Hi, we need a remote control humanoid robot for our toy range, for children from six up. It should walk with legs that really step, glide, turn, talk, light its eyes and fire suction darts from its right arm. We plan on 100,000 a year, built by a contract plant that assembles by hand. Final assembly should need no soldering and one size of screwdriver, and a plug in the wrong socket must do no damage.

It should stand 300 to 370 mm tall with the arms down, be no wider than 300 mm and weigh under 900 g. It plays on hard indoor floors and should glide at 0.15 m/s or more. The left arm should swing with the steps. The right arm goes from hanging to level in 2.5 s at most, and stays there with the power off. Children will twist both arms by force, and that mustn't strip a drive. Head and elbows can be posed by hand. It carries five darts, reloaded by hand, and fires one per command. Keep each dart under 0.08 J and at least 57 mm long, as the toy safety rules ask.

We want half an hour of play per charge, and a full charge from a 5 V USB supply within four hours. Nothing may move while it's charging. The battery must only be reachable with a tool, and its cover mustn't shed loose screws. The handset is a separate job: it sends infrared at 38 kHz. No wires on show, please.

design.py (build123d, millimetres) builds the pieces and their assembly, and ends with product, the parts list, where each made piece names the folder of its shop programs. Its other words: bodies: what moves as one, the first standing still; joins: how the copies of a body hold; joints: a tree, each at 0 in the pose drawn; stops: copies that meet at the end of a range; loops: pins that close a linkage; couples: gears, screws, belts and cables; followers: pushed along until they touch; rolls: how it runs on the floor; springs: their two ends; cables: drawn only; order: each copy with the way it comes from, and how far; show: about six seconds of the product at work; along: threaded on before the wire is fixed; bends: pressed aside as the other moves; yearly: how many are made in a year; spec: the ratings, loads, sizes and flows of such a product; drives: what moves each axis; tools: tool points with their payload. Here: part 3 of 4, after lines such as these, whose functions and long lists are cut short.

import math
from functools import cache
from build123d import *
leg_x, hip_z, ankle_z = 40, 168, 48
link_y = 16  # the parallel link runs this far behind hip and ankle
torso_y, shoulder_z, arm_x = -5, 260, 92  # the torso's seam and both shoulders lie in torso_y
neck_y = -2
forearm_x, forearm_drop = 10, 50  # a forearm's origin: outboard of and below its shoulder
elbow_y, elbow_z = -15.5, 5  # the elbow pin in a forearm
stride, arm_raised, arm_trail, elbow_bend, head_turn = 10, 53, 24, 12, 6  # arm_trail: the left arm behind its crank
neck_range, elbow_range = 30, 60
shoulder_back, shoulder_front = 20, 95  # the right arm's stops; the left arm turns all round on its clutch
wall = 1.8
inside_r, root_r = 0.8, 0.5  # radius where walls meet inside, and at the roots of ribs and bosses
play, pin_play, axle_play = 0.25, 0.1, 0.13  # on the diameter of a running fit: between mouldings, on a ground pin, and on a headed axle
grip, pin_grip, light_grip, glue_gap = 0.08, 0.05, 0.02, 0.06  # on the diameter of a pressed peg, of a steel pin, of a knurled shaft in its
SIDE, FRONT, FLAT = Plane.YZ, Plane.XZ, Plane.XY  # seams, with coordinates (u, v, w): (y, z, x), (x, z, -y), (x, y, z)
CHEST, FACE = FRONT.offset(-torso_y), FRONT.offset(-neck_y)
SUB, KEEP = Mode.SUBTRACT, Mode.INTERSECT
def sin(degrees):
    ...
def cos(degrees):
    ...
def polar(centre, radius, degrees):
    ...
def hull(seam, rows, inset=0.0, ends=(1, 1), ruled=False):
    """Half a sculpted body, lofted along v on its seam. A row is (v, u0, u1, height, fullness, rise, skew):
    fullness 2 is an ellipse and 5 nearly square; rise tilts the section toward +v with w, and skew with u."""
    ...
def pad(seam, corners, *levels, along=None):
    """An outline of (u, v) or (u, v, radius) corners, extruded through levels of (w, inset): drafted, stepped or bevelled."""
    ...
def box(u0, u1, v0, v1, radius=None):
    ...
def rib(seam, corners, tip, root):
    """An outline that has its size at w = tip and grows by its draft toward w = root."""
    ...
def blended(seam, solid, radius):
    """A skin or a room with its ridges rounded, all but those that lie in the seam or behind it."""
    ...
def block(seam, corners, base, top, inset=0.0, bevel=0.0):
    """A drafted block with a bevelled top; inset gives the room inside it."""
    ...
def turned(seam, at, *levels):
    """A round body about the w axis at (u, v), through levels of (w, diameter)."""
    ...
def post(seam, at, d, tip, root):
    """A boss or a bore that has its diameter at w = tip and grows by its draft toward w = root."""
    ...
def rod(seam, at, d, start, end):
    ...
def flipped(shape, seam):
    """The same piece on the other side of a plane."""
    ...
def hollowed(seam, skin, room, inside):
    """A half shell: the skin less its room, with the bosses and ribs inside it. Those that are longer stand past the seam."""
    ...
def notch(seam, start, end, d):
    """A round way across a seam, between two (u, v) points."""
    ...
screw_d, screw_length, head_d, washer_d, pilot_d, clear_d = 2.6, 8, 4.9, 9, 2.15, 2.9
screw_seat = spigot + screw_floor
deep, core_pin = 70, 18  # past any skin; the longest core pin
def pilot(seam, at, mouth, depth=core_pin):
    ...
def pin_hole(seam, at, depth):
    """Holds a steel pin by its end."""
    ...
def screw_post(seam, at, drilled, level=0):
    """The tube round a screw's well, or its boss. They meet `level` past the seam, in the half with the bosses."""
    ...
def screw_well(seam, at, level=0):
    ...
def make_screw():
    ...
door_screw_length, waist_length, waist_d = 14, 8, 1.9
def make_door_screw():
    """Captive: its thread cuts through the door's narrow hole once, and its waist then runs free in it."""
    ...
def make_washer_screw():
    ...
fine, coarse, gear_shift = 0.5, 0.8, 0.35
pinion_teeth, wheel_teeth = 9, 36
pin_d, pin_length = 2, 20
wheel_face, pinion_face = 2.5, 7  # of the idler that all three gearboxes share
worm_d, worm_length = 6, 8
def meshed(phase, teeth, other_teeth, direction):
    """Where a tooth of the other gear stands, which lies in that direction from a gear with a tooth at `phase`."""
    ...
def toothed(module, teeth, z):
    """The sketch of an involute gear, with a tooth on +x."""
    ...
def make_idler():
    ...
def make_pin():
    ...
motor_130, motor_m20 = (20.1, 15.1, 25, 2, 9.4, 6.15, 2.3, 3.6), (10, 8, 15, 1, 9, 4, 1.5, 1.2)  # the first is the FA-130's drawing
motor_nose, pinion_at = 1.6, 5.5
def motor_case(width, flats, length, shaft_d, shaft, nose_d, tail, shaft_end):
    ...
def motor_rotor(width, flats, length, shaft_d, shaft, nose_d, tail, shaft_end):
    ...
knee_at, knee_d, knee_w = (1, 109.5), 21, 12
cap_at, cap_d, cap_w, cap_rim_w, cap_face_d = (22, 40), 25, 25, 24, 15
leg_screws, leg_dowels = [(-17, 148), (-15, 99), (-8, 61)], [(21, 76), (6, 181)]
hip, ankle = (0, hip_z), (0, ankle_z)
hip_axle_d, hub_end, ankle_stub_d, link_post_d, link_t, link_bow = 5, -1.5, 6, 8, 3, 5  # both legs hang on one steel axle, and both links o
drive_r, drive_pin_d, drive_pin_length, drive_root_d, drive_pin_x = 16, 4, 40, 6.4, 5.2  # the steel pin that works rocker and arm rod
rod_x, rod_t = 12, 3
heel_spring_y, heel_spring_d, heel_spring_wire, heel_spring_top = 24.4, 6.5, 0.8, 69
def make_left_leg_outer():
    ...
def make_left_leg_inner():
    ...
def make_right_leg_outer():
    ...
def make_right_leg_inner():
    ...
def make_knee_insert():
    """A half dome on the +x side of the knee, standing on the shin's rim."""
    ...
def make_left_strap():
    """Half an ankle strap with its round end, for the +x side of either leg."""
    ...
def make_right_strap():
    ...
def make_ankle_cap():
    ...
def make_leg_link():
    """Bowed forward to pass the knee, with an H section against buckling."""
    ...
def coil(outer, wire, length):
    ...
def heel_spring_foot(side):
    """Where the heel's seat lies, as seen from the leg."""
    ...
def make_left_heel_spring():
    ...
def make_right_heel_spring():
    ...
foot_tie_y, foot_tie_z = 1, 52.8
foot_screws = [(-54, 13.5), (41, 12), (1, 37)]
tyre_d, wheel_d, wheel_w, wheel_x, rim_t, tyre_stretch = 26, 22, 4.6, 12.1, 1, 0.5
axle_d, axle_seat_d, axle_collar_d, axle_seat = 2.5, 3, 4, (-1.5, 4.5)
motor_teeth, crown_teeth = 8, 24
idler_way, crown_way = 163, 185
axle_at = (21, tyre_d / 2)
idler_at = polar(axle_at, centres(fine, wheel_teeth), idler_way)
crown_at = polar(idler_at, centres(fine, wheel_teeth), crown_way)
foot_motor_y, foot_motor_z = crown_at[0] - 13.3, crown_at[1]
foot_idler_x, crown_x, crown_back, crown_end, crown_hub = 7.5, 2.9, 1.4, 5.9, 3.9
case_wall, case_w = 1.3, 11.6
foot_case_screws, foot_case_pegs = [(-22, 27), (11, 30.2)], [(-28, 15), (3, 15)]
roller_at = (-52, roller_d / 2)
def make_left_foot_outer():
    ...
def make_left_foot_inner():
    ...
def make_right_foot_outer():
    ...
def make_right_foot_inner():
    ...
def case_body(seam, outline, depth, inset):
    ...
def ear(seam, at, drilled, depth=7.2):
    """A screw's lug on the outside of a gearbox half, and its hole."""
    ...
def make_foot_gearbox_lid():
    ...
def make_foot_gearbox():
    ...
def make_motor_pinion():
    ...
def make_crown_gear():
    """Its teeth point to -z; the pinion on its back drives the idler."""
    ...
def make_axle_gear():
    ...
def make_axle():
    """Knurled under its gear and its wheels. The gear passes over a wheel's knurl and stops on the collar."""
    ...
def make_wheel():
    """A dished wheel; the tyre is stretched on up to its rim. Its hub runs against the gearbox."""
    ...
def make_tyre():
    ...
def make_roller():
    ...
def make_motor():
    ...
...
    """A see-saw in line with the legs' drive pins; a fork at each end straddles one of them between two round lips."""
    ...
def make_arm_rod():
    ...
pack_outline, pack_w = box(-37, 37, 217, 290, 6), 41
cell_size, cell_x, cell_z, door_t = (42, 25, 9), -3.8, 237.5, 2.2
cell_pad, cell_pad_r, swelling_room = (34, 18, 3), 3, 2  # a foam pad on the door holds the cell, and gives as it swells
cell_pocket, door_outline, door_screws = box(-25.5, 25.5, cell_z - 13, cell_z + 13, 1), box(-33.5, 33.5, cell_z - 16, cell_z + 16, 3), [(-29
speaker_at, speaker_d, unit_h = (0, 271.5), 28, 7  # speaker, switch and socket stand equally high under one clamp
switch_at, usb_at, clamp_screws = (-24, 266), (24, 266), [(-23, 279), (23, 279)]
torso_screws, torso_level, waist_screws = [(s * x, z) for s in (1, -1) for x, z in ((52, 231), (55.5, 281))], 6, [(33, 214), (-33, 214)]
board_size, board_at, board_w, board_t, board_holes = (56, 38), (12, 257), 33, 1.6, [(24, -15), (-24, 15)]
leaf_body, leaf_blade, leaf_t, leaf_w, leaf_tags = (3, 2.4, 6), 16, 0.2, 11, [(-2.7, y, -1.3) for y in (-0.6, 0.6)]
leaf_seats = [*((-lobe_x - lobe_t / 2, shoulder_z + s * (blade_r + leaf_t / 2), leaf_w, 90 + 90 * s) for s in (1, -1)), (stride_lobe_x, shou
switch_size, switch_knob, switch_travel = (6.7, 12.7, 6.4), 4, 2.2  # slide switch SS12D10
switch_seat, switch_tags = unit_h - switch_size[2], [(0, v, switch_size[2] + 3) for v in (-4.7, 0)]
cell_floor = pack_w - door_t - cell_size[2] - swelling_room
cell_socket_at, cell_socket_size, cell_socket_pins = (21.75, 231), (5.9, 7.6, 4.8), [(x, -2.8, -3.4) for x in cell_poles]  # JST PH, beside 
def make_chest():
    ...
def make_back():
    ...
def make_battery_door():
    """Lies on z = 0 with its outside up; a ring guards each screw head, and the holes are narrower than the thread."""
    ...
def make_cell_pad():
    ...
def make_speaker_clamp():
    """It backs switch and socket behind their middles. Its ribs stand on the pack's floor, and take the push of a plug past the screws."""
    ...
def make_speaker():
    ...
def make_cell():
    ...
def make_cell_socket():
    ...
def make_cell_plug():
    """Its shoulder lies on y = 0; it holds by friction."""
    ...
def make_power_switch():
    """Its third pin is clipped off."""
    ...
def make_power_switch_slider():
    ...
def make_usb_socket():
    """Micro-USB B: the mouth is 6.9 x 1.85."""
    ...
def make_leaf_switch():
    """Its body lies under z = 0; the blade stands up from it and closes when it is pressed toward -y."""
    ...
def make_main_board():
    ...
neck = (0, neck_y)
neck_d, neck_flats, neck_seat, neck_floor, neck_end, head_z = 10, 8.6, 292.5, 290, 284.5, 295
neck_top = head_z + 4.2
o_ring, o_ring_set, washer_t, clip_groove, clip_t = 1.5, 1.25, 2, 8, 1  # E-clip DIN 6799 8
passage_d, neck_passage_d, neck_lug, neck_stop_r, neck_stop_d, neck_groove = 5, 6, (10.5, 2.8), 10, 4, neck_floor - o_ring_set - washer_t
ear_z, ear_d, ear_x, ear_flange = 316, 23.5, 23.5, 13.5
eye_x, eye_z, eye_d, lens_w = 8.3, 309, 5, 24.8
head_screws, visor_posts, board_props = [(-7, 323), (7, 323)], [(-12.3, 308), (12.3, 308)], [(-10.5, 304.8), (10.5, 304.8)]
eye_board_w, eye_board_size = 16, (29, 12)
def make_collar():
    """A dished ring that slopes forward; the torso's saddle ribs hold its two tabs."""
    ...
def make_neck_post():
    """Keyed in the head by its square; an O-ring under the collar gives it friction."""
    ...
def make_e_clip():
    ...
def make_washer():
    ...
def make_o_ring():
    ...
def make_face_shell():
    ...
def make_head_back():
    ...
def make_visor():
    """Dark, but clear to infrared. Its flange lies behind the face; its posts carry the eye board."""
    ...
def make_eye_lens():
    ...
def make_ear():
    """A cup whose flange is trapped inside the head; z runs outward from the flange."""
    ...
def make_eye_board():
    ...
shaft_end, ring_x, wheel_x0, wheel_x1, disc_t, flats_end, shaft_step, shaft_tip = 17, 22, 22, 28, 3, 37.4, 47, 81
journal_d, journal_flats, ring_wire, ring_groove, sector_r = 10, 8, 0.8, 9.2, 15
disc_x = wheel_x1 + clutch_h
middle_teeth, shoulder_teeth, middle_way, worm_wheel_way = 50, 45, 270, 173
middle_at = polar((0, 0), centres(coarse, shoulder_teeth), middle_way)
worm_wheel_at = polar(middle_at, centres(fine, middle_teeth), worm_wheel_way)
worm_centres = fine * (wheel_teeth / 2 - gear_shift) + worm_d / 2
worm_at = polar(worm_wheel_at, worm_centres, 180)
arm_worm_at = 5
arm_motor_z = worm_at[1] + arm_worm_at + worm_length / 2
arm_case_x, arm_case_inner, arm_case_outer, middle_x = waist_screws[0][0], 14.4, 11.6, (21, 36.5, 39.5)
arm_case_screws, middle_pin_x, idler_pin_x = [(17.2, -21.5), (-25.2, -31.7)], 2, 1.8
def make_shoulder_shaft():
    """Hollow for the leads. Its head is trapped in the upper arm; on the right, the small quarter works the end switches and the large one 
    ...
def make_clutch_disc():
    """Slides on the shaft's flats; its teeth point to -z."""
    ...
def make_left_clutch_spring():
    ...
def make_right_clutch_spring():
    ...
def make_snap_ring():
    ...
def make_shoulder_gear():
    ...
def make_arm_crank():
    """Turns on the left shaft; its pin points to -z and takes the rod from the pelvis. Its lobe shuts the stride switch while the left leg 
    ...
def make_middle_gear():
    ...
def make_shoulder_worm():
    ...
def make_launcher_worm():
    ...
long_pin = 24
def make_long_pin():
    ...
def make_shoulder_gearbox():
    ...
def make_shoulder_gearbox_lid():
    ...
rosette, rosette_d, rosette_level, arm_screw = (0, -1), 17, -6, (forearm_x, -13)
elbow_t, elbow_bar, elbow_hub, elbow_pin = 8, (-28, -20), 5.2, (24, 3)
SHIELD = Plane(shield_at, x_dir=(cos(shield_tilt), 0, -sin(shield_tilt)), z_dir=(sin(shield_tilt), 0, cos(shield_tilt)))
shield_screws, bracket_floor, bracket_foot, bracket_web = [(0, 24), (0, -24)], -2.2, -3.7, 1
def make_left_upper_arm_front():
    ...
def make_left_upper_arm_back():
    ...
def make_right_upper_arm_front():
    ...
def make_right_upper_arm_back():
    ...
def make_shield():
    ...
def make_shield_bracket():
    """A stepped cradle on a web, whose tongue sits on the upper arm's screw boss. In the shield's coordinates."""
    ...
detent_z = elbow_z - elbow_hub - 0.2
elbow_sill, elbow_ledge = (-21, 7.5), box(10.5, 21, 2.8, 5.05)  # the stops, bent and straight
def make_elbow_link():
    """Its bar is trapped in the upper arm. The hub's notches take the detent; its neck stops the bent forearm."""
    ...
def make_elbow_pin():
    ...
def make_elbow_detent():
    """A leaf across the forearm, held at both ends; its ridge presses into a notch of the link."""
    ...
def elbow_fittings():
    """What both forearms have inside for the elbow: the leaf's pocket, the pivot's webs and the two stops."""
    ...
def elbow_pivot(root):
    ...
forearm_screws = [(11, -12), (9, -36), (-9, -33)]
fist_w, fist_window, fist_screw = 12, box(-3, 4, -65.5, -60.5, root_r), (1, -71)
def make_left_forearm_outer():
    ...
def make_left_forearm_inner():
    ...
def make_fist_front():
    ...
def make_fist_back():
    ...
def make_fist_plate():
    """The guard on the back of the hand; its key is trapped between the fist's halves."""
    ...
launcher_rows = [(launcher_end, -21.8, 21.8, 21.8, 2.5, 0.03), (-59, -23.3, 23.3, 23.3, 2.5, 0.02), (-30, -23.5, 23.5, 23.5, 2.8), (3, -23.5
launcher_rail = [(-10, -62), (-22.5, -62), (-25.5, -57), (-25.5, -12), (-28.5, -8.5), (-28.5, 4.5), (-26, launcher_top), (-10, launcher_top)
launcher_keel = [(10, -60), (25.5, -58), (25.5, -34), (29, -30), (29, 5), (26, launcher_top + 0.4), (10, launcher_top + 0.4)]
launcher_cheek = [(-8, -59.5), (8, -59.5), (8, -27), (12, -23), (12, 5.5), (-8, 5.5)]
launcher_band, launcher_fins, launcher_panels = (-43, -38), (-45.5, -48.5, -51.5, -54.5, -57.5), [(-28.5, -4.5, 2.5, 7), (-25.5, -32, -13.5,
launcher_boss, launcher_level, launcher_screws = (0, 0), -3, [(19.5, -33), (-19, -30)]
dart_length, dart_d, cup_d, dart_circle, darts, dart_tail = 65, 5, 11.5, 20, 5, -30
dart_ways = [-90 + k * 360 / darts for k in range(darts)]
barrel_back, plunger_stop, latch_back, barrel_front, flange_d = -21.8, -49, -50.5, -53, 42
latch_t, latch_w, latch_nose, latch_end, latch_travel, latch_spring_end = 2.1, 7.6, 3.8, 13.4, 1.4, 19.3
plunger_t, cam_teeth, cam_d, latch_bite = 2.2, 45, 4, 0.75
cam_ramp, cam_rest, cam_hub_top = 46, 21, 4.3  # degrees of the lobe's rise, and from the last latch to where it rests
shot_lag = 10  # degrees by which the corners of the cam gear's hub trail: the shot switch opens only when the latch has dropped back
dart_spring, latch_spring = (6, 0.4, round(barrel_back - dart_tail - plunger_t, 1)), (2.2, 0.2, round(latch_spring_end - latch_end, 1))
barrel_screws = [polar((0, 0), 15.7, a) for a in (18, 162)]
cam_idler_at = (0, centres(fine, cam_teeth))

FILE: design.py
cam_worm_y, cam_case_z, cam_lid_depth, cam_gear_z, cam_motor_x = cam_idler_at[1] - worm_centres, -11.55, 6.6, -20.2, 5.4
cam_case = [(-19.5, -9, 3), (-9, -13.6, 6), (9, -13.6, 6), (22, -5, 2), (22, 8, 2), (11, 14), (10.2, 24.6, 9), (-10.2, 24.6, 9), (-11, 13.3), (-19.5, 7.5, 3)]
cam_case_screws, cam_pin_end, cam_worm_at = [(-13.9, 14.5), (14, -13.3)], 5.4, 1.9
cam_switch_at, cam_hub_r = (-11.4, -4.3, -16.3), 5.1
muzzle_end, hand_board_z, hand_board_d, lamp_hole_y = -70.5, -61.5, 11.4, 15.3
tie_at, tie_z, tie_w, bundle_d = (6.5, 8.5), 2.7, 2.5, 2.6  # the leads' tie
lid_holes, plug_hole_d = [(17.8, 5.6), (cam_switch_at[0] + 0.4, cam_switch_at[1])], 4.4  # a two-pole plug passes


@cache
def launcher_body(inset):
    with BuildPart() as shell:
        add(hull(SIDE, launcher_rows, inset))
        add(block(SIDE, launcher_rail, 0, 11, inset, 2.5))
        add(block(SIDE, launcher_keel, 0, 13.5, inset, 3))
        add(block(SIDE, launcher_cheek, 12, 25.3, inset, 1.5))
        if not inset:
            ring = lambda z0, z1, r, n: hull(SIDE, [(z0, -r, r, r, n, 0.02), (z1, -r, r, r, n, -0.02)], ruled=True)
            add(ring(*launcher_band, 24.3, 2.8))
            band = pad(SIDE, box(-40, 40, *launcher_band), (0, 0), (30, 0.6))
            add([band & block(SIDE, *sizes) for sizes in ((launcher_rail, 0, 11, -0.7, 2.5), (launcher_keel, 0, 13.5, -0.7, 3), (launcher_cheek, 12, 25.3, -0.7, 1.5))])
            add([ring(z - 1.1, z + 1.1, 24.2, 2.7) for z in launcher_fins])
            add(block(SIDE, [(-21.5, -24, 1), (-21.5, 2, 1), (-14, 2, 1), (-14, -24, 1)], 10, 19.6, 0, 1.5))
            add(turned(SIDE, launcher_boss, (17, 12.3), (24, 12), (27, 11), (27.3, 9.5)))
    return shell.part


def launcher_half(inner):
    inside = [screw_post(SIDE, launcher_boss, inner, launcher_level)] + [screw_post(SIDE, at, not inner) for at in launcher_screws] + elbow_fittings() + [elbow_pivot(deep)]
    for z0, z1, d in ((-48.25, -47.1, 37.5), (-56.2, -55.05, 39.6)):  # the groove for barrel and muzzle
        inside.append(rib(SIDE, box(-30, 30, z0, z1), 0, 30) - notch(SIDE, (0, z0 - 2), (0, z1 + 2), d))
    inside.append(rib(SIDE, box(21.4, 30, -55.5, -48), 4.15, 20))  # keys the barrel
    inside.append(rib(SIDE, box(18.8, 20.9, 4, 9), 0, deep))  # hangs the ledge on the top wall
    if inner:
        (w, y), r = tie_at, bundle_d / 2
        inside.append(rib(SIDE, box(y - r - 1.4, 11, 2.8, 5.05), 3.5, deep) - rib(SIDE, box(y - r, y + r, 0, 8), w + r, 0))
    with BuildPart() as half:
        add(hollowed(SIDE, launcher_body(0), launcher_body(wall), inside))
        add(notch(SIDE, (0, -70), (0, -59), 39.4), mode=SUB)
        add(rib(SIDE, box(elbow_sill[0], 19, 4.9, 12), 13, -1), mode=SUB)  # the mouth for the upper arm
        add([elbow_pivot(13.5), rib(SIDE, elbow_ledge, 0, 13.5)])
        for y, z0, z1, w in launcher_panels:
            add(sheet_recess(y, z0, z1, w), mode=SUB)
        add(screw_well(SIDE, launcher_boss, launcher_level) if inner else [screw_well(SIDE, at) for at in launcher_screws], mode=SUB)
        if not inner:
            add(turned(SIDE, launcher_boss, (26.6, 5.5), (27.4, 7)), mode=SUB)
    return half.part


def sheet_recess(y, z0, z1, w):
    """A shallow panel in the launcher's rail, across the seam."""
    return pad(SIDE, box(y - 2, y + 0.75, z0, z1), (-1, -0.02), (w, 0.06))


def make_launcher_inner():
    return launcher_half(True)


def make_launcher_outer():
    return flipped(launcher_half(False), SIDE)


def dart_places():
    return [polar((0, 0), dart_circle / 2, a) for a in dart_ways]


muzzle_pegs = [polar((0, 0), 17, a) for a in (-54, 234)]


def make_barrel():
    """Five bores behind a flange, whose channels guide the latches."""
    floor = plunger_stop + 0.5
    with BuildPart() as barrel:
        add(turned(FLAT, (0, 0), (floor, flange_d), (barrel_front, flange_d - 0.1)))
        add(pad(FLAT, box(-4, 4, 20, 23), (floor, 0), (barrel_front, 0.05)))
        add([post(FLAT, at, 9.4, barrel_back, floor) for at in dart_places()] + [post(FLAT, at, 2 * screw_d, barrel_back, floor) for at in barrel_screws])
        add([turned(FLAT, at, (barrel_back, 7.2), (plunger_stop, 6.6), (plunger_stop, dart_d + 0.35), (barrel_front, dart_d + 0.45)) for at in dart_places()], mode=SUB)
        add([pilot(FLAT.reverse(), flip(at), -barrel_back, 8) + post(FLAT, at, 3, barrel_back - 9.5, barrel_front) for at in barrel_screws], mode=SUB)
        with BuildSketch(FLAT.offset(barrel_front)):
            Circle(6.8)
            with PolarLocations(0, darts, dart_ways[0]):
                Rectangle(latch_end + latch_travel + 0.2, latch_w + play, align=(Align.MIN, Align.CENTER))
                Rectangle(latch_spring_end, latch_spring[0] + 0.4, align=(Align.MIN, Align.CENTER))
        extrude(amount=latch_back - barrel_front, mode=SUB)
        add([rod(FLAT, (0, 0), cam_d + 0.2, barrel_front, floor), *(turned(FLAT, at, (barrel_front, 3), (barrel_front + 2.8, 3), (floor, 3.4)) for at in muzzle_pegs), post(FLAT, (0, lamp_hole_y), plug_hole_d, floor, barrel_front)], mode=SUB)
    return barrel.part


def make_muzzle():
    """A stepped cup whose tubes and ribs hold the latches in their channels."""
    with BuildPart() as muzzle:
        add(turned(FLAT, (0, 0), (barrel_front, flange_d), (barrel_front - 1.8, flange_d), (barrel_front - 1.8, 39.2), (-65.5, 38.9), (-66.3, 37.5), (-66.3, 35.4), (muzzle_end + 0.7, 35), (muzzle_end, 33.6)))
        room = turned(FLAT, (0, 0), (barrel_front, 35.8), (-64.6, 35.5), (-64.6, 31.8), (muzzle_end + wall, 31.6))
        tubes = [post(FLAT, at, 8, barrel_front, muzzle_end) for at in dart_places()]
        ribs = [Rot(0, 0, a) * rib(FLAT, box(12.5, 19, -0.6, 0.6), barrel_front, muzzle_end) for a in dart_ways] + [Rot(0, 0, a) * rib(FLAT, box(4.6, 7, -0.6, 0.6), hand_board_z - board_t, muzzle_end) for a in dart_ways]
        add(room.cut(*tubes, *ribs, *(post(FLAT, at, 4, barrel_front, muzzle_end) for at in muzzle_pegs)), mode=SUB)
        add([turned(FLAT, at, (muzzle_end, 8), (muzzle_end - 4, 7.6)) for at in dart_places()] + [turned(FLAT, (0, 0), (muzzle_end, 7), (muzzle_end - 2, 6.5))])
        add([turned(FLAT, at, (barrel_front, dart_d + 0.35), (muzzle_end - 3.6, dart_d + 0.75), (muzzle_end - 4, dart_d + 1.3)) for at in dart_places()], mode=SUB)
        add(post(FLAT, (0, 0), 3.6, muzzle_end + wall, muzzle_end - 3), mode=SUB)
        add([turned(FLAT, at, (barrel_front, 3 + grip), (barrel_front + 3, 3 + grip), (barrel_front + 3.4, 2.3)) for at in muzzle_pegs])
    return muzzle.part


def make_latch():
    """Slides along x; the far edge of its slot lies in the dart's groove. Its spring is pushed on its tail first."""
    near, far = (dart_circle - dart_d) / 2 - latch_travel - 0.4, (dart_circle + dart_d) / 2 - latch_bite
    with BuildPart() as latch:
        with BuildSketch():
            Polygon((latch_nose + 0.45, -0.7), (6.5, -latch_w / 2), (latch_end, -latch_w / 2), (latch_end, latch_w / 2), (6.5, latch_w / 2), (latch_nose + 0.45, 0.7), align=None)
            with Locations((latch_nose + 0.8, 0)):
                Circle(0.8)
            with Locations(((near + far) / 2, 0)):
                SlotOverall(far - near, dart_d + 0.5, mode=SUB)
        extrude(amount=-latch_t)
        with Locations((latch_end, 0, -latch_t / 2)):
            Box(1.8, 1.25, 1.25, align=(Align.MIN, Align.CENTER, Align.CENTER))
    return latch.part


def cam_key(start, end, more=0.0):
    return rod(FLAT, (0, 0), 3.3 + more, start, end) & pad(FLAT, box(-3, 3, -3, 1 + more / 2), (start, 0), (end, 0))


def make_firing_cam():
    """One lobe, on +x, pushes the latches out in turn, up a spiral of 19 degrees. The stem keeps it from dropping out of its gear."""
    lifted = lambda share, degrees: polar((0, 0), latch_nose + share * latch_travel, degrees)
    with BuildPart() as cam:
        with BuildSketch(FLAT.offset(latch_back - 0.2)):
            with BuildLine():
                ThreePointArc(lifted(1, 0), lifted(0.52, cam_ramp / 2), lifted(0, cam_ramp))
                ThreePointArc(lifted(0, cam_ramp), lifted(0, 180), lifted(0, -9))
                Polyline(lifted(0, -9), lifted(0.9, -3), lifted(1, 0))
            make_face()
        extrude(amount=-latch_t)
        add([turned(FLAT, (0, 0), (latch_back - 0.2, cam_d), (cam_gear_z, 3.35)), post(FLAT, (0, 0), 2.2, hand_board_z + 0.6, latch_back - 1)])
        add(cam_key(cam_gear_z, cam_gear_z + cam_hub_top - 0.15))
    return cam.part


def make_cam_gear():
    """The five corners of its hub work the shot switch."""
    with BuildPart() as gear:
        extrude(toothed(fine, cam_teeth, 0), wheel_face - 0.1, dir=(0, 0, 1))
        add(pad(FLAT, [(*polar((0, 0), cam_hub_r, 360 / darts * (k + 0.5) - cam_rest - shot_lag), 0.3) for k in range(darts)], (wheel_face - 0.1, 0), (cam_hub_top, 0)))
        add(cam_key(0, 5, -grip), mode=SUB)
    return gear.part


def make_plunger():
    with BuildPart() as plunger:
        add(turned(FLAT, (0, 0), (0, 6), (0.2, 6.35), (plunger_t, 6.35), (plunger_t, 4), (plunger_t + 2.6, 3.9), (plunger_t + 3, 3)))
    return plunger.part


def make_dart_spring():
    return coil(*dart_spring)


def make_latch_spring():
    return coil(*latch_spring)


def cam_case_half(lid):
    """The rear plate closes the bores; the lid closes the gears. w runs away from their seam."""
    seam = FLAT if lid else FLAT.reverse()
    at = (lambda p: p) if lid else (lambda p: (p[0], -p[1], *p[2:]))
    outline, depth = [at(c) for c in cam_case], cam_lid_depth if lid else cam_case_z - barrel_back
    reach = wheel_face / 2 + (0 if lid else pinion_face)
    x, y, z = cam_switch_at
    cradle = rib(seam, [at(c) for c in box(cam_motor_x - 1.3, cam_motor_x - 0.15, cam_worm_y - 5, cam_worm_y + 3)], 0, 5.8)
    saddles = [rib(seam, [at(c) for c in box(x0, x1, cam_worm_y - 3.6, cam_worm_y + y1)], 3.6, deep) - notch(seam, at((10, cam_worm_y)), at((21, cam_worm_y)), motor_m20[0] + 0.05) for x0, x1, y1 in ((12.3, 13.5, 0.6), (18.3, 19.5, 2.5))]
    inside = [post(seam, at(cam_idler_at), 4.6 if lid else 3.6, reach + 0.2, deep)]
    inside += [cradle, *(rib(seam, box(10, 15, cam_worm_y + s * 4.1, cam_worm_y + s * 5.2), 0, deep) for s in (1, -1))] if lid else saddles  # the motor lies between them
    if lid:
        inside.append(rib(seam, box(x - 5.3, x - 2.3, y - 2.3, y + 2.3), z - cam_case_z - 1.2, deep) - pad(seam, box(x - 7, x, y - (leaf_body[1] + glue_gap) / 2, y + (leaf_body[1] + glue_gap) / 2), (-9, 0), (z - cam_case_z + 1.5, 0)))
    ears = [ear(seam, at(p), lid) for p in cam_case_screws]
    with BuildPart() as half:
        add(hollowed(seam, case_body(seam, outline, depth, 0), blended(seam, case_body(seam, outline, depth, case_wall), root_r), inside))
        add([lug - case_body(seam, outline, depth, 0.6) for lug, hole in ears])
        add([hole for lug, hole in ears], mode=SUB)
        if not lid:
            add(post(seam, at(cam_idler_at), 4.4, depth + 5.8, depth - 0.5))
            add([rod(seam, (0, 0), 3.6, depth - 2, depth + 1), *(rod(seam, at(p), clear_d, depth - 2, depth + 1) for p in barrel_screws)], mode=SUB)
        add(pin_hole(seam, at(cam_idler_at), 0.2 + (cam_pin_end if lid else pin_length - cam_pin_end)), mode=SUB)
        add([notch(seam, at((cam_motor_x - 2, cam_worm_y)), at((cam_motor_x + 1, cam_worm_y)), motor_m20[5] + 0.1)] * lid + [notch(seam, at((19, cam_worm_y)), at((25, cam_worm_y)), motor_m20[0] / 2 + 0.1)], mode=SUB)
        if lid:
            add([rod(seam, p, plug_hole_d, depth - case_wall - 0.1, depth + 1) for p in lid_holes], mode=SUB)  # for the leads
    return half.part


def make_launcher_gearbox():
    return cam_case_half(False)


def make_launcher_gearbox_lid():
    return cam_case_half(True)


def make_launcher_motor():
    return motor_case(*motor_m20)

def make_launcher_motor_rotor():
    return motor_rotor(*motor_m20)


def make_cable_tie():
    """Cut short; it hangs under z = 0."""
    with BuildPart() as tie:
        add([rod(FLAT, (0, 0), bundle_d + 2, -tie_w, 0), pad(FLAT, box(-5, -1.6, -1.8, 1.8), (-tie_w, 0), (0, 0))])
        add(rod(FLAT, (0, 0), bundle_d, -tie_w, 0), mode=SUB)
    return tie.part


def make_hand_board():
    with BuildPart() as board:
        with BuildSketch():
            Circle(hand_board_d / 2)
        extrude(amount=board_t)
    return board.part


cup_length = 18
stem = dart_length - cup_length


def make_dart_shaft():
    """The tail's cone pushes the latch aside; the neck under z = 0 keys the cup."""
    catch = stem + latch_back - 0.2 - dart_tail
    with BuildPart() as shaft:
        add(turned(FLAT, (0, 0), (stem, 2.4), (stem - 2.8, dart_d), (catch, dart_d), (catch, 3.2), (catch - 2.4, 3.2), (catch - 3.6, dart_d), (5.5, dart_d), (5, 4.4), (-2.5, 4.4), (-2.5, 3.2), (-5, 3.2), (-5, 4.4), (-7, 4.4)))
        add([pad(FRONT, box(-0.7, 0.7, z0, z1, 0.6), (s * 1, 0), (s * 3, -0.05)) for s in (1, -1) for z0, z1 in ((catch + 2, stem - 4), (6, catch - 4.2))], mode=SUB)
    return shaft.part


def cup_core():
    return turned(FLAT, (0, 0), (-cup_length - 21, cup_d - 1.4), (-cup_length, cup_d - 1.4), (2.8 - cup_length, 3.6), (-9, 2.4))


def make_dart_cup():
    """Moulded over the shaft."""
    with BuildPart() as cup:
        add(turned(FLAT, (0, 0), (0, 6.6), (5 - cup_length, 7), (0.8 - cup_length, cup_d), (-cup_length, cup_d)))
        add([cup_core(), make_dart_shaft()], mode=SUB)
    return cup.part


# ---- Where the pieces go. Of two copies, the first is the left one.
LEFT, RIGHT = 1, -1
SIDES = LEFT, RIGHT
leg_length = hip_z - ankle_z


def on(seam, at, w, way=1, turn=0):
    """A place at (u, v), w from a seam on the side `way`; z points away from the seam and x lies at `turn` from u."""
    return Location(Plane(seam.from_local_coords((*at, way * w)), x_dir=seam.x_dir * cos(turn) + seam.y_dir * sin(turn), z_dir=seam.z_dir * way))


def swung(at, *degrees):
    return Pos(*at) * Rot(*degrees) * Pos(*at).inverse()


def heading(start, end):
    return math.degrees(math.atan2(end[1] - start[1], end[0] - start[0]))


def worm_turn(wheel_phase, middle):
    """How far a worm is turned on its shaft, so that its groove takes the wheel's tooth `middle` from its end."""
    return -360 * middle / (math.pi * fine) - wheel_teeth * wheel_phase


rod_foot, shoulder = polar(hip, drive_r, 180 + stride), (torso_y, shoulder_z)
rod_span = math.dist(shoulder, rod_foot)
crank_angle = heading(shoulder, rod_foot) + math.degrees(math.acos((crank_r**2 + rod_span**2 - rod_length**2) / (2 * crank_r * rod_span)))
rod_head = polar(shoulder, crank_r, crank_angle)
arm_angle = {LEFT: crank_angle + arm_trail, RIGHT: -arm_raised}

TORSO = Pos(0, 0, leg_length * (cos(stride) - 1))
HEAD = TORSO * swung((*neck, 0), 0, 0, head_turn)
LEG = {s: TORSO * Pos(s * leg_x, 0, 0) * swung((0, *hip), s * stride, 0, 0) for s in SIDES}
LINK = {s: TORSO * Pos(s * leg_x, link_y, hip_z) * Rot(s * stride, 0, 0) * on(SIDE, (0, -leg_length), -link_t / 2) for s in SIDES}
FOOT = {s: Pos(s * leg_x, s * leg_length * sin(stride), 0) for s in SIDES}
SHAFT = {s: TORSO * Pos(0, *shoulder) * Rot(arm_angle[s], 0, 0) for s in SIDES}
ARM = {s: SHAFT[s] * Pos(s * arm_x, 0, 0) for s in SIDES}
FOREARM = {s: ARM[s] * Pos(s * forearm_x, 0, -forearm_drop) * Rot(-elbow_bend, 0, 0) for s in SIDES}
BRACKET = {s: ARM[s] * Rot(0, 0, 90 - 90 * s) * SHIELD.location for s in SIDES}
GUN, ARM_CASE = FOREARM[RIGHT], TORSO * Pos(-arm_case_x, *shoulder)
CAM_CASE = GUN * Pos(0, 0, cam_case_z)
ROCKER = TORSO * on(FRONT, hip, -drive_r - rocker_t / 2, -1, 180 - rocker_angle)
HEEL_SPRING = {s: LEG[s] * Location(Plane((0, *heel_spring_foot(s)), z_dir=Vector(0, heel_spring_y, heel_spring_top) - Vector(0, *heel_spring_foot(s)))) for s in SIDES}
HIP_AXLE = [TORSO * on(SIDE, (y, hip_z), 0) for y in (0, link_y)]
DOOR_SCREW = [TORSO * on(CHEST, at, pack_w, -1) for at in door_screws]
CRANK = TORSO * on(SIDE, shoulder, wheel_x0, LEFT, crank_angle)
MAIN_BOARD, EYE_BOARD, HAND_BOARD = TORSO * on(CHEST, board_at, -board_w - board_t, -1, 180), HEAD * on(FACE, (0, eye_z), eye_board_w), GUN * on(FLAT, (0, 0), -hand_board_z, -1)
SPEAKER, SWITCH, USB = (TORSO * on(CHEST, at, wall + seat - pack_w) for at, seat in ((speaker_at, 0), (switch_at, switch_seat), (usb_at, 0)))
CELL_SOCKET = TORSO * on(CHEST, cell_socket_at, cell_floor, -1, 180)
CELL_PLUG = CELL_SOCKET * Pos(0, cell_socket_size[1] / 2, cell_socket_size[2] / 2)
CELL = TORSO * on(CHEST, (cell_x, cell_z), cell_floor + cell_size[2] / 2, -1)
LEAF = [*(TORSO * on(CHEST, (u, v), -w, 1, turn) for u, v, w, turn in leaf_seats), GUN * Pos(*cam_switch_at) * Rot(0, 90, 0)]
MOTOR = [*(FOOT[s] * on(FRONT, (0, foot_motor_z), foot_motor_y, -1, 180) for s in SIDES), ARM_CASE * on(FLAT, (0, worm_at[0]), -arm_motor_z, -1)]
CAM_MOTOR = CAM_CASE * on(SIDE, (cam_worm_y, 0), -cam_motor_x, -1, 90)
DART = [GUN * Pos(*at, dart_tail) for at in dart_places()]
LATCH = [GUN * on(FLAT, (0, 0), latch_back - 0.2, 1, way) for way in dart_ways]
LATCH_SPRING = [place * Pos(latch_end, 0, -latch_t / 2) * Rot(0, 90, 0) for place in LATCH]

# Where a tooth of each gear stands
foot_idler_phase = meshed(0, pinion_teeth, wheel_teeth, crown_way - 180)
axle_phase = meshed(foot_idler_phase, pinion_teeth, wheel_teeth, idler_way - 180)
middle_phase = meshed(arm_angle[RIGHT], shoulder_teeth, pinion_teeth, middle_way)
arm_idler_phase = meshed(middle_phase, middle_teeth, pinion_teeth, worm_wheel_way)
cam_phase = dart_ways[0] + cam_rest
cam_idler_phase = meshed(cam_phase, cam_teeth, pinion_teeth, 90)
IDLER = [*(FOOT[s] * on(SIDE, idler_at, -foot_idler_x, -1, foot_idler_phase) for s in SIDES), ARM_CASE * on(SIDE, worm_wheel_at, -wheel_face / 2, -1, arm_idler_phase), CAM_CASE * on(FLAT, cam_idler_at, -wheel_face / 2, -1, cam_idler_phase)]
CROWN = [FOOT[s] * on(SIDE, crown_at, crown_x) for s in SIDES]
AXLE = [FOOT[s] * on(SIDE, axle_at, 0, 1, axle_phase) for s in SIDES]
ROLLER = [FOOT[s] * on(SIDE, roller_at, 0) for s in SIDES]
MIDDLE = ARM_CASE * on(SIDE, middle_at, middle_x[0] - arm_case_x, -1, middle_phase)

screws = {
    **{(s, "foot gearbox"): [FOOT[s] * on(SIDE, at, screw_seat) for at in foot_case_screws] for s in SIDES},
    **{(s, "foot"): [FOOT[s] * on(SIDE, at, screw_seat, -s) for at in foot_screws] for s in SIDES},
    **{(s, "leg"): [LEG[s] * on(SIDE, at, screw_seat, -s) for at in leg_screws] for s in SIDES},
    **{(s, "rosette"): [ARM[s] * on(FRONT, rosette, screw_seat - rosette_level)] for s in SIDES},
    **{(s, "arm"): [ARM[s] * on(FRONT, (s * arm_screw[0], arm_screw[1]), screw_seat, -1)] for s in SIDES},
    **{(s, "shield"): [BRACKET[s] * on(FLAT, at, -bracket_floor, -1) for at in shield_screws] for s in SIDES},
    "forearm": [FOREARM[LEFT] * on(SIDE, at, screw_seat, -1) for at in forearm_screws],
    "fist": [FOREARM[LEFT] * on(FRONT, fist_screw, screw_seat, -1)],
    "barrel": [GUN * on(FLAT, at, barrel_back + case_wall) for at in barrel_screws],
    "launcher gearbox": [CAM_CASE * on(FLAT, at, screw_seat) for at in cam_case_screws],
    "launcher boss": [GUN * on(SIDE, launcher_boss, screw_seat - launcher_level)],
    "launcher": [GUN * on(SIDE, at, screw_seat, -1) for at in launcher_screws],
    "head": [HEAD * on(FACE, at, screw_seat, -1) for at in head_screws],
    "shoulder gearbox": [ARM_CASE * on(SIDE, at, screw_seat) for at in arm_case_screws],
    "pelvis": [*(TORSO * on(FRONT, at, screw_seat - pelvis_level, -1) for at in pelvis_screws), TORSO * on(FRONT, frame_screw, screw_seat + tab_w, -1)],
    "torso": [*(TORSO * on(CHEST, at, screw_seat - torso_level, -1) for at in torso_screws), *(TORSO * on(CHEST, at, screw_seat + tab_w, -1) for at in waist_screws)],
    "board": [MAIN_BOARD * Pos(*at, board_t) for at in board_holes],
    "clamp": [TORSO * on(CHEST, at, unit_h + 2 * wall - pack_w) for at in clamp_screws],
    "hip frames": [TORSO * on(SIDE, drum_screw, screw_seat, -1)],
}
pins = [
    *(FOOT[s] * on(SIDE, at, -pin_length / 2) for s in SIDES for at in (crown_at, idler_at, roller_at)),
    ARM_CASE * on(SIDE, worm_wheel_at, -pin_length / 2 - idler_pin_x),
    CAM_CASE * on(FLAT, cam_idler_at, cam_pin_end - pin_length),
]
# A tie on the leads takes their pull: under each foot's top wall, under the launcher's fork and on the neck post
ties = [*(FOOT[s] * Pos(0, foot_tie_y, foot_tie_z) for s in SIDES), GUN * Pos(*tie_at, tie_z), HEAD * Pos(*neck, neck_top + tie_w + 0.05) * Rot(0, 0, -90)]

if __name__ == "__main__":
    screw_piece, door_screw, pin, idler, motor, rotor = make_screw(), make_door_screw(), make_pin(), make_idler(), make_motor(), make_motor_rotor()
    left_strap, right_strap, knee_insert, ankle_cap, leg_link = make_left_strap(), make_right_strap(), make_knee_insert(), make_ankle_cap(), make_leg_link()
    foot_gearbox, foot_gearbox_lid, motor_pinion, crown_gear = make_foot_gearbox(), make_foot_gearbox_lid(), make_motor_pinion(), make_crown_gear()
    axle, axle_gear, wheel, tyre, roller = make_axle(), make_axle_gear(), make_wheel(), make_tyre(), make_roller()
    leaf_switch, snap_ring, washer, eye_lens, ear_cup = make_leaf_switch(), make_snap_ring(), make_washer(), make_eye_lens(), make_ear()
    hip_axle, axle_clip, drive_pin, pivot_pin = make_hip_axle(), make_hip_clip(), make_drive_pin(), make_elbow_pin()
    shoulder_shaft, clutch_disc, cable_tie = make_shoulder_shaft(), make_clutch_disc(), make_cable_tie()
    shield, shield_bracket, elbow_link, elbow_detent = make_shield(), make_shield_bracket(), make_elbow_link(), make_elbow_detent()
    latch, latch_coil, plunger, dart_coil, dart_shaft, dart_cup = make_latch(), make_latch_spring(), make_plunger(), make_dart_spring(), make_dart_shaft(), make_dart_cup()
    assembly = Compound(children=[
        TORSO * make_chest(),  # Chest-1
        TORSO * make_back(),  # Back-1
        TORSO * make_collar(),  # Collar-1
        TORSO * on(CHEST, (0, 0), pack_w - door_t, -1, 180) * make_battery_door(),  # Battery door-1
        TORSO * on(CHEST, (0, 0), unit_h + wall - pack_w) * make_speaker_clamp(),  # Speaker clamp-1
        TORSO * on(CHEST, (cell_x, cell_z), pack_w - door_t - cell_pad[2], -1) * make_cell_pad(),  # Cell pad-1
        CELL * make_cell(),  # Cell-1
        CELL_SOCKET * make_cell_socket(),  # Cell socket-1
        CELL_PLUG * make_cell_plug(),  # Cell plug-1
        SPEAKER * make_speaker(),  # Speaker-1
        SWITCH * make_power_switch(),  # Power switch-1
        SWITCH * Pos(0, switch_travel / 2, 0) * make_power_switch_slider(),  # Power switch slider-1
        USB * make_usb_socket(),  # Charging socket-1
        MAIN_BOARD * make_main_board(),  # Main board-1
        *[place * leaf_switch for place in LEAF],  # Leaf switch
        TORSO * make_pelvis_front(),  # Pelvis front-1
        TORSO * make_pelvis_back(),  # Pelvis back-1
        TORSO * make_left_hip_frame(),  # Left hip frame-1
        TORSO * make_right_hip_frame(),  # Right hip frame-1
        ROCKER * make_rocker(),  # Rocker-1
        TORSO * on(FRONT, hip, rocker_pin_y, -1) * make_rocker_pin(),  # Rocker pin-1
        *[place * hip_axle for place in HIP_AXLE],  # Hip axle
        *[place * on(FLAT, (0, 0), hip_clip_x + 0.025, s, 90) * axle_clip for s in SIDES for place in HIP_AXLE],  # Hip clip
        *[LEG[s] * on(SIDE, (-drive_r, hip_z), drive_pin_x - leg_x, s) * drive_pin for s in SIDES],  # Drive pin
        HEEL_SPRING[LEFT] * make_left_heel_spring(),  # Left heel spring-1
        HEEL_SPRING[RIGHT] * make_right_heel_spring(),  # Right heel spring-1
        TORSO * on(SIDE, rod_foot, rod_x, 1, heading(rod_foot, rod_head)) * make_arm_rod(),  # Arm rod-1
        LEG[LEFT] * make_left_leg_outer(),  # Left leg outer-1
        LEG[LEFT] * make_left_leg_inner(),  # Left leg inner-1
        LEG[RIGHT] * make_right_leg_outer(),  # Right leg outer-1
        LEG[RIGHT] * make_right_leg_inner(),  # Right leg inner-1
        *[LEG[s] * left_strap for s in SIDES],  # Left strap
        *[LEG[s] * right_strap for s in SIDES],  # Right strap
        *[LEG[s] * swung((0, *knee_at), 0, 0, turn) * knee_insert for s in SIDES for turn in (0, 180)],  # Knee insert
        *[LEG[s] * on(SIDE, cap_at, cap_w + wall + 2 * glue_gap, way) * ankle_cap for s in SIDES for way in SIDES],  # Ankle cap
        *[LINK[s] * leg_link for s in SIDES],  # Leg link
        FOOT[LEFT] * make_left_foot_outer(),  # Left foot outer-1
        FOOT[LEFT] * make_left_foot_inner(),  # Left foot inner-1
        FOOT[RIGHT] * make_right_foot_outer(),  # Right foot outer-1
        FOOT[RIGHT] * make_right_foot_inner(),  # Right foot inner-1
        *[FOOT[s] * foot_gearbox for s in SIDES],  # Foot gearbox
        *[FOOT[s] * foot_gearbox_lid for s in SIDES],  # Foot gearbox lid
        *[place * motor for place in MOTOR],  # Motor
        *[place * rotor for place in MOTOR],  # Motor rotor
        *[place * on(FLAT, (0, 0), pinion_at, 1, 180 / motor_teeth) * motor_pinion for place in MOTOR[:2]],  # Motor pinion
        *[place * crown_gear for place in CROWN],  # Crown gear
        *[place * idler for place in IDLER],  # Idler
        *[place * axle for place in AXLE],  # Axle
        *[place * Pos(0, 0, axle_seat[0]) * axle_gear for place in AXLE],  # Axle gear
        *[place * on(FLAT, (0, 0), wheel_x, way) * wheel for place in AXLE for way in SIDES],  # Wheel
        *[place * on(FLAT, (0, 0), wheel_x, way) * tyre for place in AXLE for way in SIDES],  # Tyre
        *[place * roller for place in ROLLER],  # Roller
        HEAD * Pos(*neck) * make_neck_post(),  # Neck post-1
        HEAD * Pos(*neck, neck_floor - o_ring_set / 2) * make_o_ring(),  # O-ring-1
        HEAD * make_face_shell(),  # Face shell-1
        HEAD * make_head_back(),  # Head back-1
        HEAD * make_visor(),  # Visor-1
        EYE_BOARD * make_eye_board(),  # Eye board-1
        *[HEAD * on(FACE, (s * eye_x, eye_z), lens_w) * eye_lens for s in SIDES],  # Eye lens
        *[HEAD * on(SIDE, (neck_y, ear_z), ear_flange, s) * ear_cup for s in SIDES],  # Ear
        *[SHAFT[s] * Rot(0, 90 - 90 * s, 0) * shoulder_shaft for s in SIDES],  # Shoulder shaft
        *[SHAFT[s] * on(SIDE, (0, 0), disc_x, s) * clutch_disc for s in SIDES],  # Clutch disc
        SHAFT[LEFT] * on(SIDE, (0, 0), disc_x + disc_t, LEFT) * make_left_clutch_spring(),  # Left clutch spring-1
        SHAFT[RIGHT] * on(SIDE, (0, 0), disc_x + disc_t, RIGHT) * make_right_clutch_spring(),  # Right clutch spring-1
        *[place * washer for place in [*(SHAFT[s] * on(SIDE, (0, 0), shaft_step - washer_t, s) for s in SIDES), HEAD * Pos(*neck, neck_groove)]],  # Washer
        *[SHAFT[s] * on(SIDE, (0, 0), ring_x - ring_wire / 2, s) * snap_ring for s in SIDES],  # Snap ring
        HEAD * Pos(*neck, neck_groove - clip_t) * Rot(0, 0, -90) * make_e_clip(),  # E-clip-1
        CRANK * make_arm_crank(),  # Arm crank-1
        TORSO * on(SIDE, shoulder, wheel_x0, RIGHT, arm_angle[RIGHT]) * make_shoulder_gear(),  # Shoulder gear-1
        MIDDLE * make_middle_gear(),  # Middle gear-1
        MOTOR[2] * on(FLAT, (0, 0), arm_worm_at, 1, 270 + worm_turn(arm_idler_phase, worm_length / 2)) * make_shoulder_worm(),  # Shoulder worm-1
        ARM_CASE * make_shoulder_gearbox(),  # Shoulder gearbox-1
        ARM_CASE * make_shoulder_gearbox_lid(),  # Shoulder gearbox lid-1
        ARM_CASE * on(SIDE, middle_at, middle_pin_x - long_pin / 2) * make_long_pin(),  # Long pin-1
        ARM[LEFT] * make_left_upper_arm_front(),  # Left upper arm front-1
        ARM[LEFT] * make_left_upper_arm_back(),  # Left upper arm back-1
        ARM[RIGHT] * make_right_upper_arm_front(),  # Right upper arm front-1
        ARM[RIGHT] * make_right_upper_arm_back(),  # Right upper arm back-1
        *[BRACKET[s] * shield for s in SIDES],  # Shield
        *[BRACKET[s] * shield_bracket for s in SIDES],  # Shield bracket
        *[ARM[s] * Pos(s * forearm_x, 0, 0) * elbow_link for s in SIDES],  # Elbow link
        *[FOREARM[s] * Pos(0, elbow_y, detent_z) * elbow_detent for s in SIDES],  # Elbow detent
        FOREARM[LEFT] * make_left_forearm_outer(),  # Left forearm outer-1
        FOREARM[LEFT] * make_left_forearm_inner(),  # Left forearm inner-1
        FOREARM[LEFT] * make_fist_front(),  # Fist front-1
        FOREARM[LEFT] * make_fist_back(),  # Fist back-1
        FOREARM[LEFT] * make_fist_plate(),  # Fist plate-1
        GUN * make_launcher_inner(),  # Launcher inner-1
        GUN * make_launcher_outer(),  # Launcher outer-1
        GUN * make_barrel(),  # Barrel-1
        GUN * make_muzzle(),  # Muzzle-1
        *[place * cable_tie for place in ties],  # Cable tie
        HAND_BOARD * make_hand_board(),  # Hand board-1
        CAM_CASE * make_launcher_gearbox(),  # Launcher gearbox-1
        CAM_CASE * make_launcher_gearbox_lid(),  # Launcher gearbox lid-1
        CAM_MOTOR * make_launcher_motor(),  # Launcher motor-1
        CAM_MOTOR * make_launcher_motor_rotor(),  # Launcher motor rotor-1
        CAM_MOTOR * on(FLAT, (0, 0), cam_worm_at, 1, 90 + worm_turn(cam_idler_phase, cam_motor_x - cam_worm_at)) * make_launcher_worm(),  # Launcher worm-1
        GUN * Rot(0, 0, cam_phase) * make_firing_cam(),  # Firing cam-1
        GUN * on(FLAT, (0, 0), cam_gear_z, 1, cam_phase) * make_cam_gear(),  # Cam gear-1
        *[place * latch for place in LATCH],  # Latch
        *[place * latch_coil for place in LATCH_SPRING],  # Latch spring
        *[place * plunger for place in DART],  # Plunger
        *[place * Pos(0, 0, plunger_t) * dart_coil for place in DART],  # Dart spring
        *[place * Pos(0, 0, -stem) * dart_shaft for place in DART],  # Dart shaft
        *[place * Pos(0, 0, -stem) * dart_cup for place in DART],  # Dart cup
        *[place * pin for place in pins],  # Pin
        *[FOREARM[s] * on(SIDE, (elbow_y, elbow_z), -elbow_pin[0] / 2) * pivot_pin for s in SIDES],  # Elbow pin
        TORSO * on(SIDE, rod_head, 0.3 - rod_x, -1) * make_washer_screw(),  # Washer screw-1
        *[place * door_screw for place in DOOR_SCREW],  # Door screw
        *[place * screw_piece for places in screws.values() for place in places],  # Screw
    ])


# ---- The product
def spot(place, *at):
    return [round(v, 3) for v in (place * Pos(*at)).position]


def way(place, *direction):
    return [round(v, 5) for v in (place * Pos(*direction)).position - place.position]


def copies(name, *numbers):
    return [f"{name}-{k}" for k in numbers]


def one(*names):
    return [f"{name}-1" for name in names]


def screws_of(*groups):
    owners = [group for group, places in screws.items() for place in places]
    return [f"Screw-{k}" for k, owner in enumerate(owners, 1) if owner in groups]


def made(finish, material, *names, **words):
    return {name: {"folder": name.lower().replace(" ", "_"), "material": material, "finish": finish, **words} for name in names}


def bought(name, grams, material, finish, **words):
    return {"bought": name, "grams": grams, "material": material, "finish": finish, **words}


def joint(name, kind, carrier, place, axis, moves=None, **words):
    return {"name": name, "type": kind, "on": carrier, "moves": moves or name, "at": spot(place, 0, 0, 0), "axis": axis, **words}


def put(names, direction=None, travel=40, **words):
    step = {"put": [names] if isinstance(names, str) else names, **words}
    return step | {"from": direction, "travel": travel} if direction else step


def group(name, *steps):
    return {"group": name, "steps": list(steps)}


def screwed(key, travel=30):
    return put(screws_of(key), way(screws[key][0], 0, 0, 1), travel)


X, Y, Z, MINUS_X, MINUS_Y, MINUS_Z = [1, 0, 0], [0, 1, 0], [0, 0, 1], [-1, 0, 0], [0, -1, 0], [0, 0, -1]
AFT, FORE = way(GUN, 0, 0, 1), way(GUN, 0, 0, -1)
HANDED = [(1, LEFT, "left", "Left"), (2, RIGHT, "right", "Right")]
FIVE = range(1, darts + 1)
WHITE, DARK, BLUE, RED, NATURAL, BLACK = "white plastic", "#2b2b2e plastic", "#0f3f96 plastic", "#d81e22 plastic", "#ece8dc plastic", "black plastic"
POM = "acetal (POM)"
MOTOR_130, MOTOR_M20 = "brushed DC motor 130, 3.7 V, 9000 rpm, 1.1 A stalled, knurled shaft, suppressed with 100 nF", "brushed DC motor M20, 3.7 V, 15000 rpm, 0.4 A stalled, knurled shaft, suppressed with 100 nF"
SLIDE_SWITCH = "slide switch SS12D10, 2 A"
plunger_stroke, dart_exit = dart_tail - plunger_stop, dart_tail - muzzle_end + 6
shoulder_ends, elbow_ends = [-shoulder_back - arm_raised, shoulder_front - arm_raised], [-elbow_bend, elbow_range - elbow_bend]
step_length = round(4 * leg_length * sin(stride))
shots = [(dart_ways[k] - cam_phase) % 360 for k in range(darts)]

pieces = {
    **made(WHITE, "ABS", "Chest", "Back", "Battery door", "Speaker clamp", "Pelvis front", "Pelvis back", "Left hip frame", "Right hip frame", "Face shell", "Head back", "Shield"),
    **made(WHITE, "ABS", *(f"{side} {part} {half}" for side in ("Left", "Right") for part in ("leg", "foot") for half in ("outer", "inner"))),
    **made(WHITE, "ABS", "Left forearm outer", "Left forearm inner", "Launcher inner", "Launcher outer", "Barrel", "Muzzle", "Leg link", "Wheel"),
    **made(WHITE, "ABS", *(f"{part} gearbox{half}" for part in ("Foot", "Shoulder", "Launcher") for half in ("", " lid"))),
    **made(DARK, "ABS", "Collar", "Left strap", "Right strap", "Knee insert", "Ear", "Shield bracket", "Fist front", "Fist back"),
    **made(DARK, "ABS", *(f"{side} upper arm {half}" for side in ("Left", "Right") for half in ("front", "back"))),
    **made(BLUE, "ABS", "Ankle cap", "Fist plate"),
    **made(NATURAL, POM, "Idler", "Motor pinion", "Roller", "Rocker", "Arm rod", "Shoulder gear", "Arm crank", "Latch", "Plunger"),
    **made(DARK, POM, "Neck post", "Shoulder shaft", "Elbow link"),
    **made(NATURAL, POM, "Elbow detent", flexible=True),
    **made(NATURAL, "PA6", "Crown gear", "Axle gear", "Clutch disc", "Middle gear", "Shoulder worm", "Launcher worm", "Firing cam", "Cam gear"),
    **made(BLACK, "PC", "Visor"),
    **made("#19e03c plastic", "PC", "Eye lens"),
    **made(WHITE, "PP", "Dart shaft"),
    **made(RED, "TPE", "Dart cup"),
    **made("black rubber", "TPE", "Tyre"),
    **made("zinc steel", "mild steel S235", "Axle"),
    **made("zinc steel", "bolt steel 23MnB4", "Hip axle"),
    **made("black rubber", "foam", "Cell pad"),
    **made("steel", "spring steel", "Left heel spring", "Right heel spring", "Left clutch spring", "Right clutch spring", "Latch spring", "Dart spring"),
    **made("#1b6b3a plastic", "FR4", "Main board", "Eye board", "Hand board"),
    "Screw": {"bought": f"TAPPING {screw_d}x{screw_length}"},
    "Washer screw": bought("thread-forming screw 2.6 x 8 with a washer head", 0.7, "steel", "zinc steel", threads=[{"male": True, "d": screw_d, "pitch": -1.17, "from": [0, 0, 0], "to": [0, 0, -screw_length]}]),
    "Pin": {"bought": f"ISO2338 {pin_d}x{pin_length}"},
    "Long pin": {"bought": f"ISO2338 {pin_d}x{long_pin}"},
    "Elbow pin": {"bought": f"ISO2338 {elbow_pin[1]}x{elbow_pin[0]}"},
    "Rocker pin": {"bought": f"ISO2338 {drive_pin_d}x{rocker_pin_length}"},
    "Drive pin": bought(f"hardened dowel pin ISO 8734, {drive_pin_d} x {drive_pin_length}", 3.9, "steel", "steel"),
    "Hip clip": {"bought": f"DIN6799 {hip_clip[0]}"},
    "Door screw": bought("captive thread-forming screw 2.6 x 14 with a waisted shank", 0.5, "steel", "zinc steel", threads=[{"male": True, "d": screw_d, "pitch": -1.17, "from": [0, 0, -waist_length], "to": [0, 0, -door_screw_length]}]),
    "Washer": {"bought": "ISO7089 M10"},
    "E-clip": {"bought": f"DIN6799 {clip_groove}"},
    "O-ring": {"bought": f"ORING {neck_d}x{o_ring}"},
    "Snap ring": bought("round wire snap ring DIN 7993 A10", 0.1, "spring steel", "steel", flexible=True),
    "Motor": bought(MOTOR_130, 12, "steel", "zinc steel"),
    "Motor rotor": bought(MOTOR_130, 5, "steel", "steel"),
    "Launcher motor": bought(MOTOR_M20, 2.5, "steel", "zinc steel"),
    "Launcher motor rotor": bought(MOTOR_M20, 1.2, "steel", "steel"),
    "Cell": bought("lithium polymer cell 902540, 3.7 V 750 mAh, with a protection circuit that has its own thermistor", 17, "aluminium", "aluminium"),
    "Cell socket": bought("socket JST S2B-PH-K, 2 poles, 2 A", 0.2, "PA6", NATURAL),
    "Cell plug": bought("plug JST PHR-2, 2 poles, 2 A", 0.1, "PA6", NATURAL),
    "Cable tie": bought("nylon cable tie 2.5 x 80", 0.1, "PA6", NATURAL),
    "Speaker": bought("speaker 28 mm, 8 ohm 0.5 W", 6, "steel", BLACK),
    "Power switch": bought(SLIDE_SWITCH, 0.8, "steel", "zinc steel"),
    "Power switch slider": bought(SLIDE_SWITCH, 0.1, "PA6", BLACK),
    "Charging socket": bought("micro-USB B socket, 5 V, with solder tags", 0.6, "steel", "steel"),
    "Leaf switch": bought("leaf switch, normally open, 16 V 0.5 A", 0.2, "bronze", "brass", flexible=True),  # only its blade bends
}

bodies = {
    "left foot": [],
    "torso": [
        *one("Chest", "Back", "Collar", "Battery door", "Speaker clamp", "Cell", "Cell pad", "Cell socket", "Cell plug", "Speaker", "Power switch", "Charging socket", "Main board", "O-ring"),
        *one("Pelvis front", "Pelvis back", "Left hip frame", "Right hip frame", "Rocker pin", "Shoulder gearbox", "Shoulder gearbox lid", "Long pin"),
        *["Motor-3", "Pin-7", *copies("Leaf switch", 1, 2, 3), *copies("Hip axle", 1, 2), *copies("Hip clip", 1, 2, 3, 4), *copies("Door screw", 1, 2), *screws_of("shoulder gearbox", "pelvis", "torso", "board", "clamp", "hip frames")],
    ],
    "switch": one("Power switch slider"),
    "rocker": one("Rocker"),
    "rod": one("Arm rod"),
    "crank": one("Arm crank", "Washer screw"),
    "head": [*one("Neck post", "Face shell", "Head back", "Visor", "Eye board"), *copies("Eye lens", 1, 2), *copies("Ear", 1, 2), "Washer-3", "E-clip-1", "Cable tie-4", *screws_of("head")],
    "left clutch": ["Clutch disc-1"],
    "middle gear": one("Middle gear"),
    "shoulder idler": ["Idler-3"],
    "shoulder rotor": ["Motor rotor-3", "Shoulder worm-1"],
    "left forearm": [*one("Left forearm outer", "Left forearm inner", "Fist front", "Fist back", "Fist plate", "Elbow detent", "Elbow pin"), *screws_of("forearm", "fist")],
    "right forearm": [*one("Launcher inner", "Launcher outer", "Barrel", "Muzzle", "Hand board", "Launcher gearbox", "Launcher gearbox lid", "Launcher motor"), "Elbow detent-2", "Leaf switch-4", "Cable tie-3", "Pin-8", "Elbow pin-2", *copies("Latch spring", *FIVE), *copies("Dart spring", *FIVE), *screws_of("barrel", "launcher gearbox", "launcher boss", "launcher")],
    "cam": one("Firing cam", "Cam gear"),
    "cam idler": ["Idler-4"],
    "cam rotor": one("Launcher motor rotor", "Launcher worm"),
}

joins = [
    ["Cell pad-1", "Battery door-1", "glue"],
    *([f"Eye lens-{k}", "Visor-1", "glue"] for k in (1, 2)),
    ["Motor rotor-3", "Shoulder worm-1", "press"],
    ["Launcher motor rotor-1", "Launcher worm-1", "press"],
    ["Firing cam-1", "Cam gear-1", "press"],
    ["Muzzle-1", "Barrel-1", "press"],  # only until the shells close: their groove carries both
    ["Hand board-1", "Muzzle-1", "glue"],
    ["Leaf switch-4", "Launcher gearbox lid-1", "glue"],
    *([name, "Back-1", "glue"] for name in (*copies("Leaf switch", 1, 2, 3), "Cell socket-1")),
    ["Cell plug-1", "Cell socket-1", "press"],
]
joints = [
    joint("left ankle", "hinge", "left foot", FOOT[LEFT] * Pos(0, *ankle), MINUS_X, "left leg"),
    joint("left hip", "hinge", "left leg", LEG[LEFT] * Pos(-10, *hip), MINUS_X, "torso", range=[-2 * stride, 0]),
    joint("right hip", "hinge", "torso", LEG[RIGHT] * Pos(10, *hip), X, "right leg"),
    joint("right ankle", "hinge", "right leg", FOOT[RIGHT] * Pos(0, *ankle), X, "right foot"),
]
stops = [{"joint": "left hip", "at": end, "between": one("Left leg inner", "Left hip frame")} for end in (-2 * stride, 0)]
couples = [
    {"follows": "rocker", "drive": "left hip", "ratio": rocker_angle / stride, "between": one("Rocker", "Drive pin")},
    {"follows": "right hip", "drive": "rocker", "ratio": -stride / rocker_angle, "between": ["Drive pin-2", "Rocker-1"]},
]
followers, springs = [], []
loops = [{"between": ["rod", "crank"], "at": spot(TORSO, rod_x + rod_t / 2, *rod_head), "axis": X}]

for n, s, side, Side in HANDED:
    leg, foot, link, arm, wheels = (f"{side} {part}" for part in ("leg", "foot", "link", "arm", "wheels"))
    pair, outer, inner = (2 * n - 1, 2 * n), f"{Side} leg outer-1", f"{Side} leg inner-1"
    bodies |= {
        leg: [outer, inner, f"Drive pin-{n}", f"{Side} heel spring-1", f"Left strap-{n}", f"Right strap-{n}", *copies("Knee insert", *pair), *copies("Ankle cap", *pair), *screws_of((s, "leg"))],
        link: [f"Leg link-{n}"],
        foot: [*one(f"{Side} foot outer", f"{Side} foot inner"), f"Foot gearbox-{n}", f"Foot gearbox lid-{n}", f"Motor-{n}", f"Cable tie-{n}", *copies("Pin", 3 * n - 2, 3 * n - 1, 3 * n), *screws_of((s, "foot"), (s, "foot gearbox"))],
        wheels: [f"Axle-{n}", f"Axle gear-{n}", *copies("Wheel", *pair), *copies("Tyre", *pair)],
        f"{side} idler": [f"Idler-{n}"],
        f"{side} crown": [f"Crown gear-{n}"],
        f"{side} rotor": [f"Motor rotor-{n}", f"Motor pinion-{n}"],
        f"{side} roller": [f"Roller-{n}"],
        arm: [*one(f"{Side} upper arm front", f"{Side} upper arm back", f"{Side} clutch spring"), *(f"{name}-{n}" for name in ("Shoulder shaft", "Washer", "Snap ring", "Shield", "Shield bracket", "Elbow link")), *screws_of((s, "rosette"), (s, "arm"), (s, "shield"))],
    }
    for k, half, strap in zip(pair, (outer, inner)[::s], (f"Left strap-{n}", f"Right strap-{n}")):
        joins += [[strap, half, "glue"], [f"Knee insert-{k}", half, "glue"], [f"Ankle cap-{k}", strap, "glue"], [f"Wheel-{k}", f"Axle-{n}", "press"], [f"Tyre-{k}", f"Wheel-{k}", "press"]]  # a tyre is stretched on
    joins += [[f"Axle gear-{n}", f"Axle-{n}", "press"], [f"Motor pinion-{n}", f"Motor rotor-{n}", "press"], [f"Drive pin-{n}", inner, "press"]]
    springs.append({"copy": f"{Side} heel spring-1", "from": [foot, spot(FOOT[s], 0, heel_spring_y, ankle_z)], "to": [leg, spot(LEG[s], 0, heel_spring_y, heel_spring_top)]})
    joints += [
        joint(link, "hinge", "torso", LINK[s] * Pos(0, leg_length, link_t / 2), X),
        joint(wheels, "hinge", foot, AXLE[n - 1], X),
        joint(f"{side} idler", "hinge", foot, IDLER[n - 1], X),
        joint(f"{side} crown", "hinge", foot, CROWN[n - 1], X),
        joint(f"{side} rotor", "hinge", foot, MOTOR[n - 1], Y),
        joint(f"{side} roller", "hinge", foot, ROLLER[n - 1], X),
        joint(f"{side} elbow", "hinge", arm, FOREARM[s] * Pos(0, elbow_y, elbow_z), MINUS_X, f"{side} forearm", range=elbow_ends, holds_by=[f"Elbow detent-{n}", f"Elbow link-{n}"]),
    ]
    shell = "Left forearm outer-1" if s == LEFT else "Launcher outer-1"
    stops += [{"joint": f"{side} elbow", "at": end, "between": [shell, other]} for end, other in zip(elbow_ends, (f"{Side} upper arm back-1", f"Elbow link-{n}"))]
    loops.append({"between": [link, foot], "at": spot(LINK[s], 0, 0, link_t / 2), "axis": X})
    couples += [
        {"follows": f"{side} idler", "drive": wheels, "ratio": -wheel_teeth / pinion_teeth, "between": [f"Idler-{n}", f"Axle gear-{n}"]},
        {"follows": f"{side} crown", "drive": f"{side} idler", "ratio": -wheel_teeth / pinion_teeth, "between": [f"Crown gear-{n}", f"Idler-{n}"]},
        {"follows": f"{side} rotor", "drive": f"{side} crown", "ratio": crown_teeth / motor_teeth, "between": [f"Motor pinion-{n}", f"Crown gear-{n}"]},
    ]
bodies["right arm"] += ["Clutch disc-2", "Shoulder gear-1"]
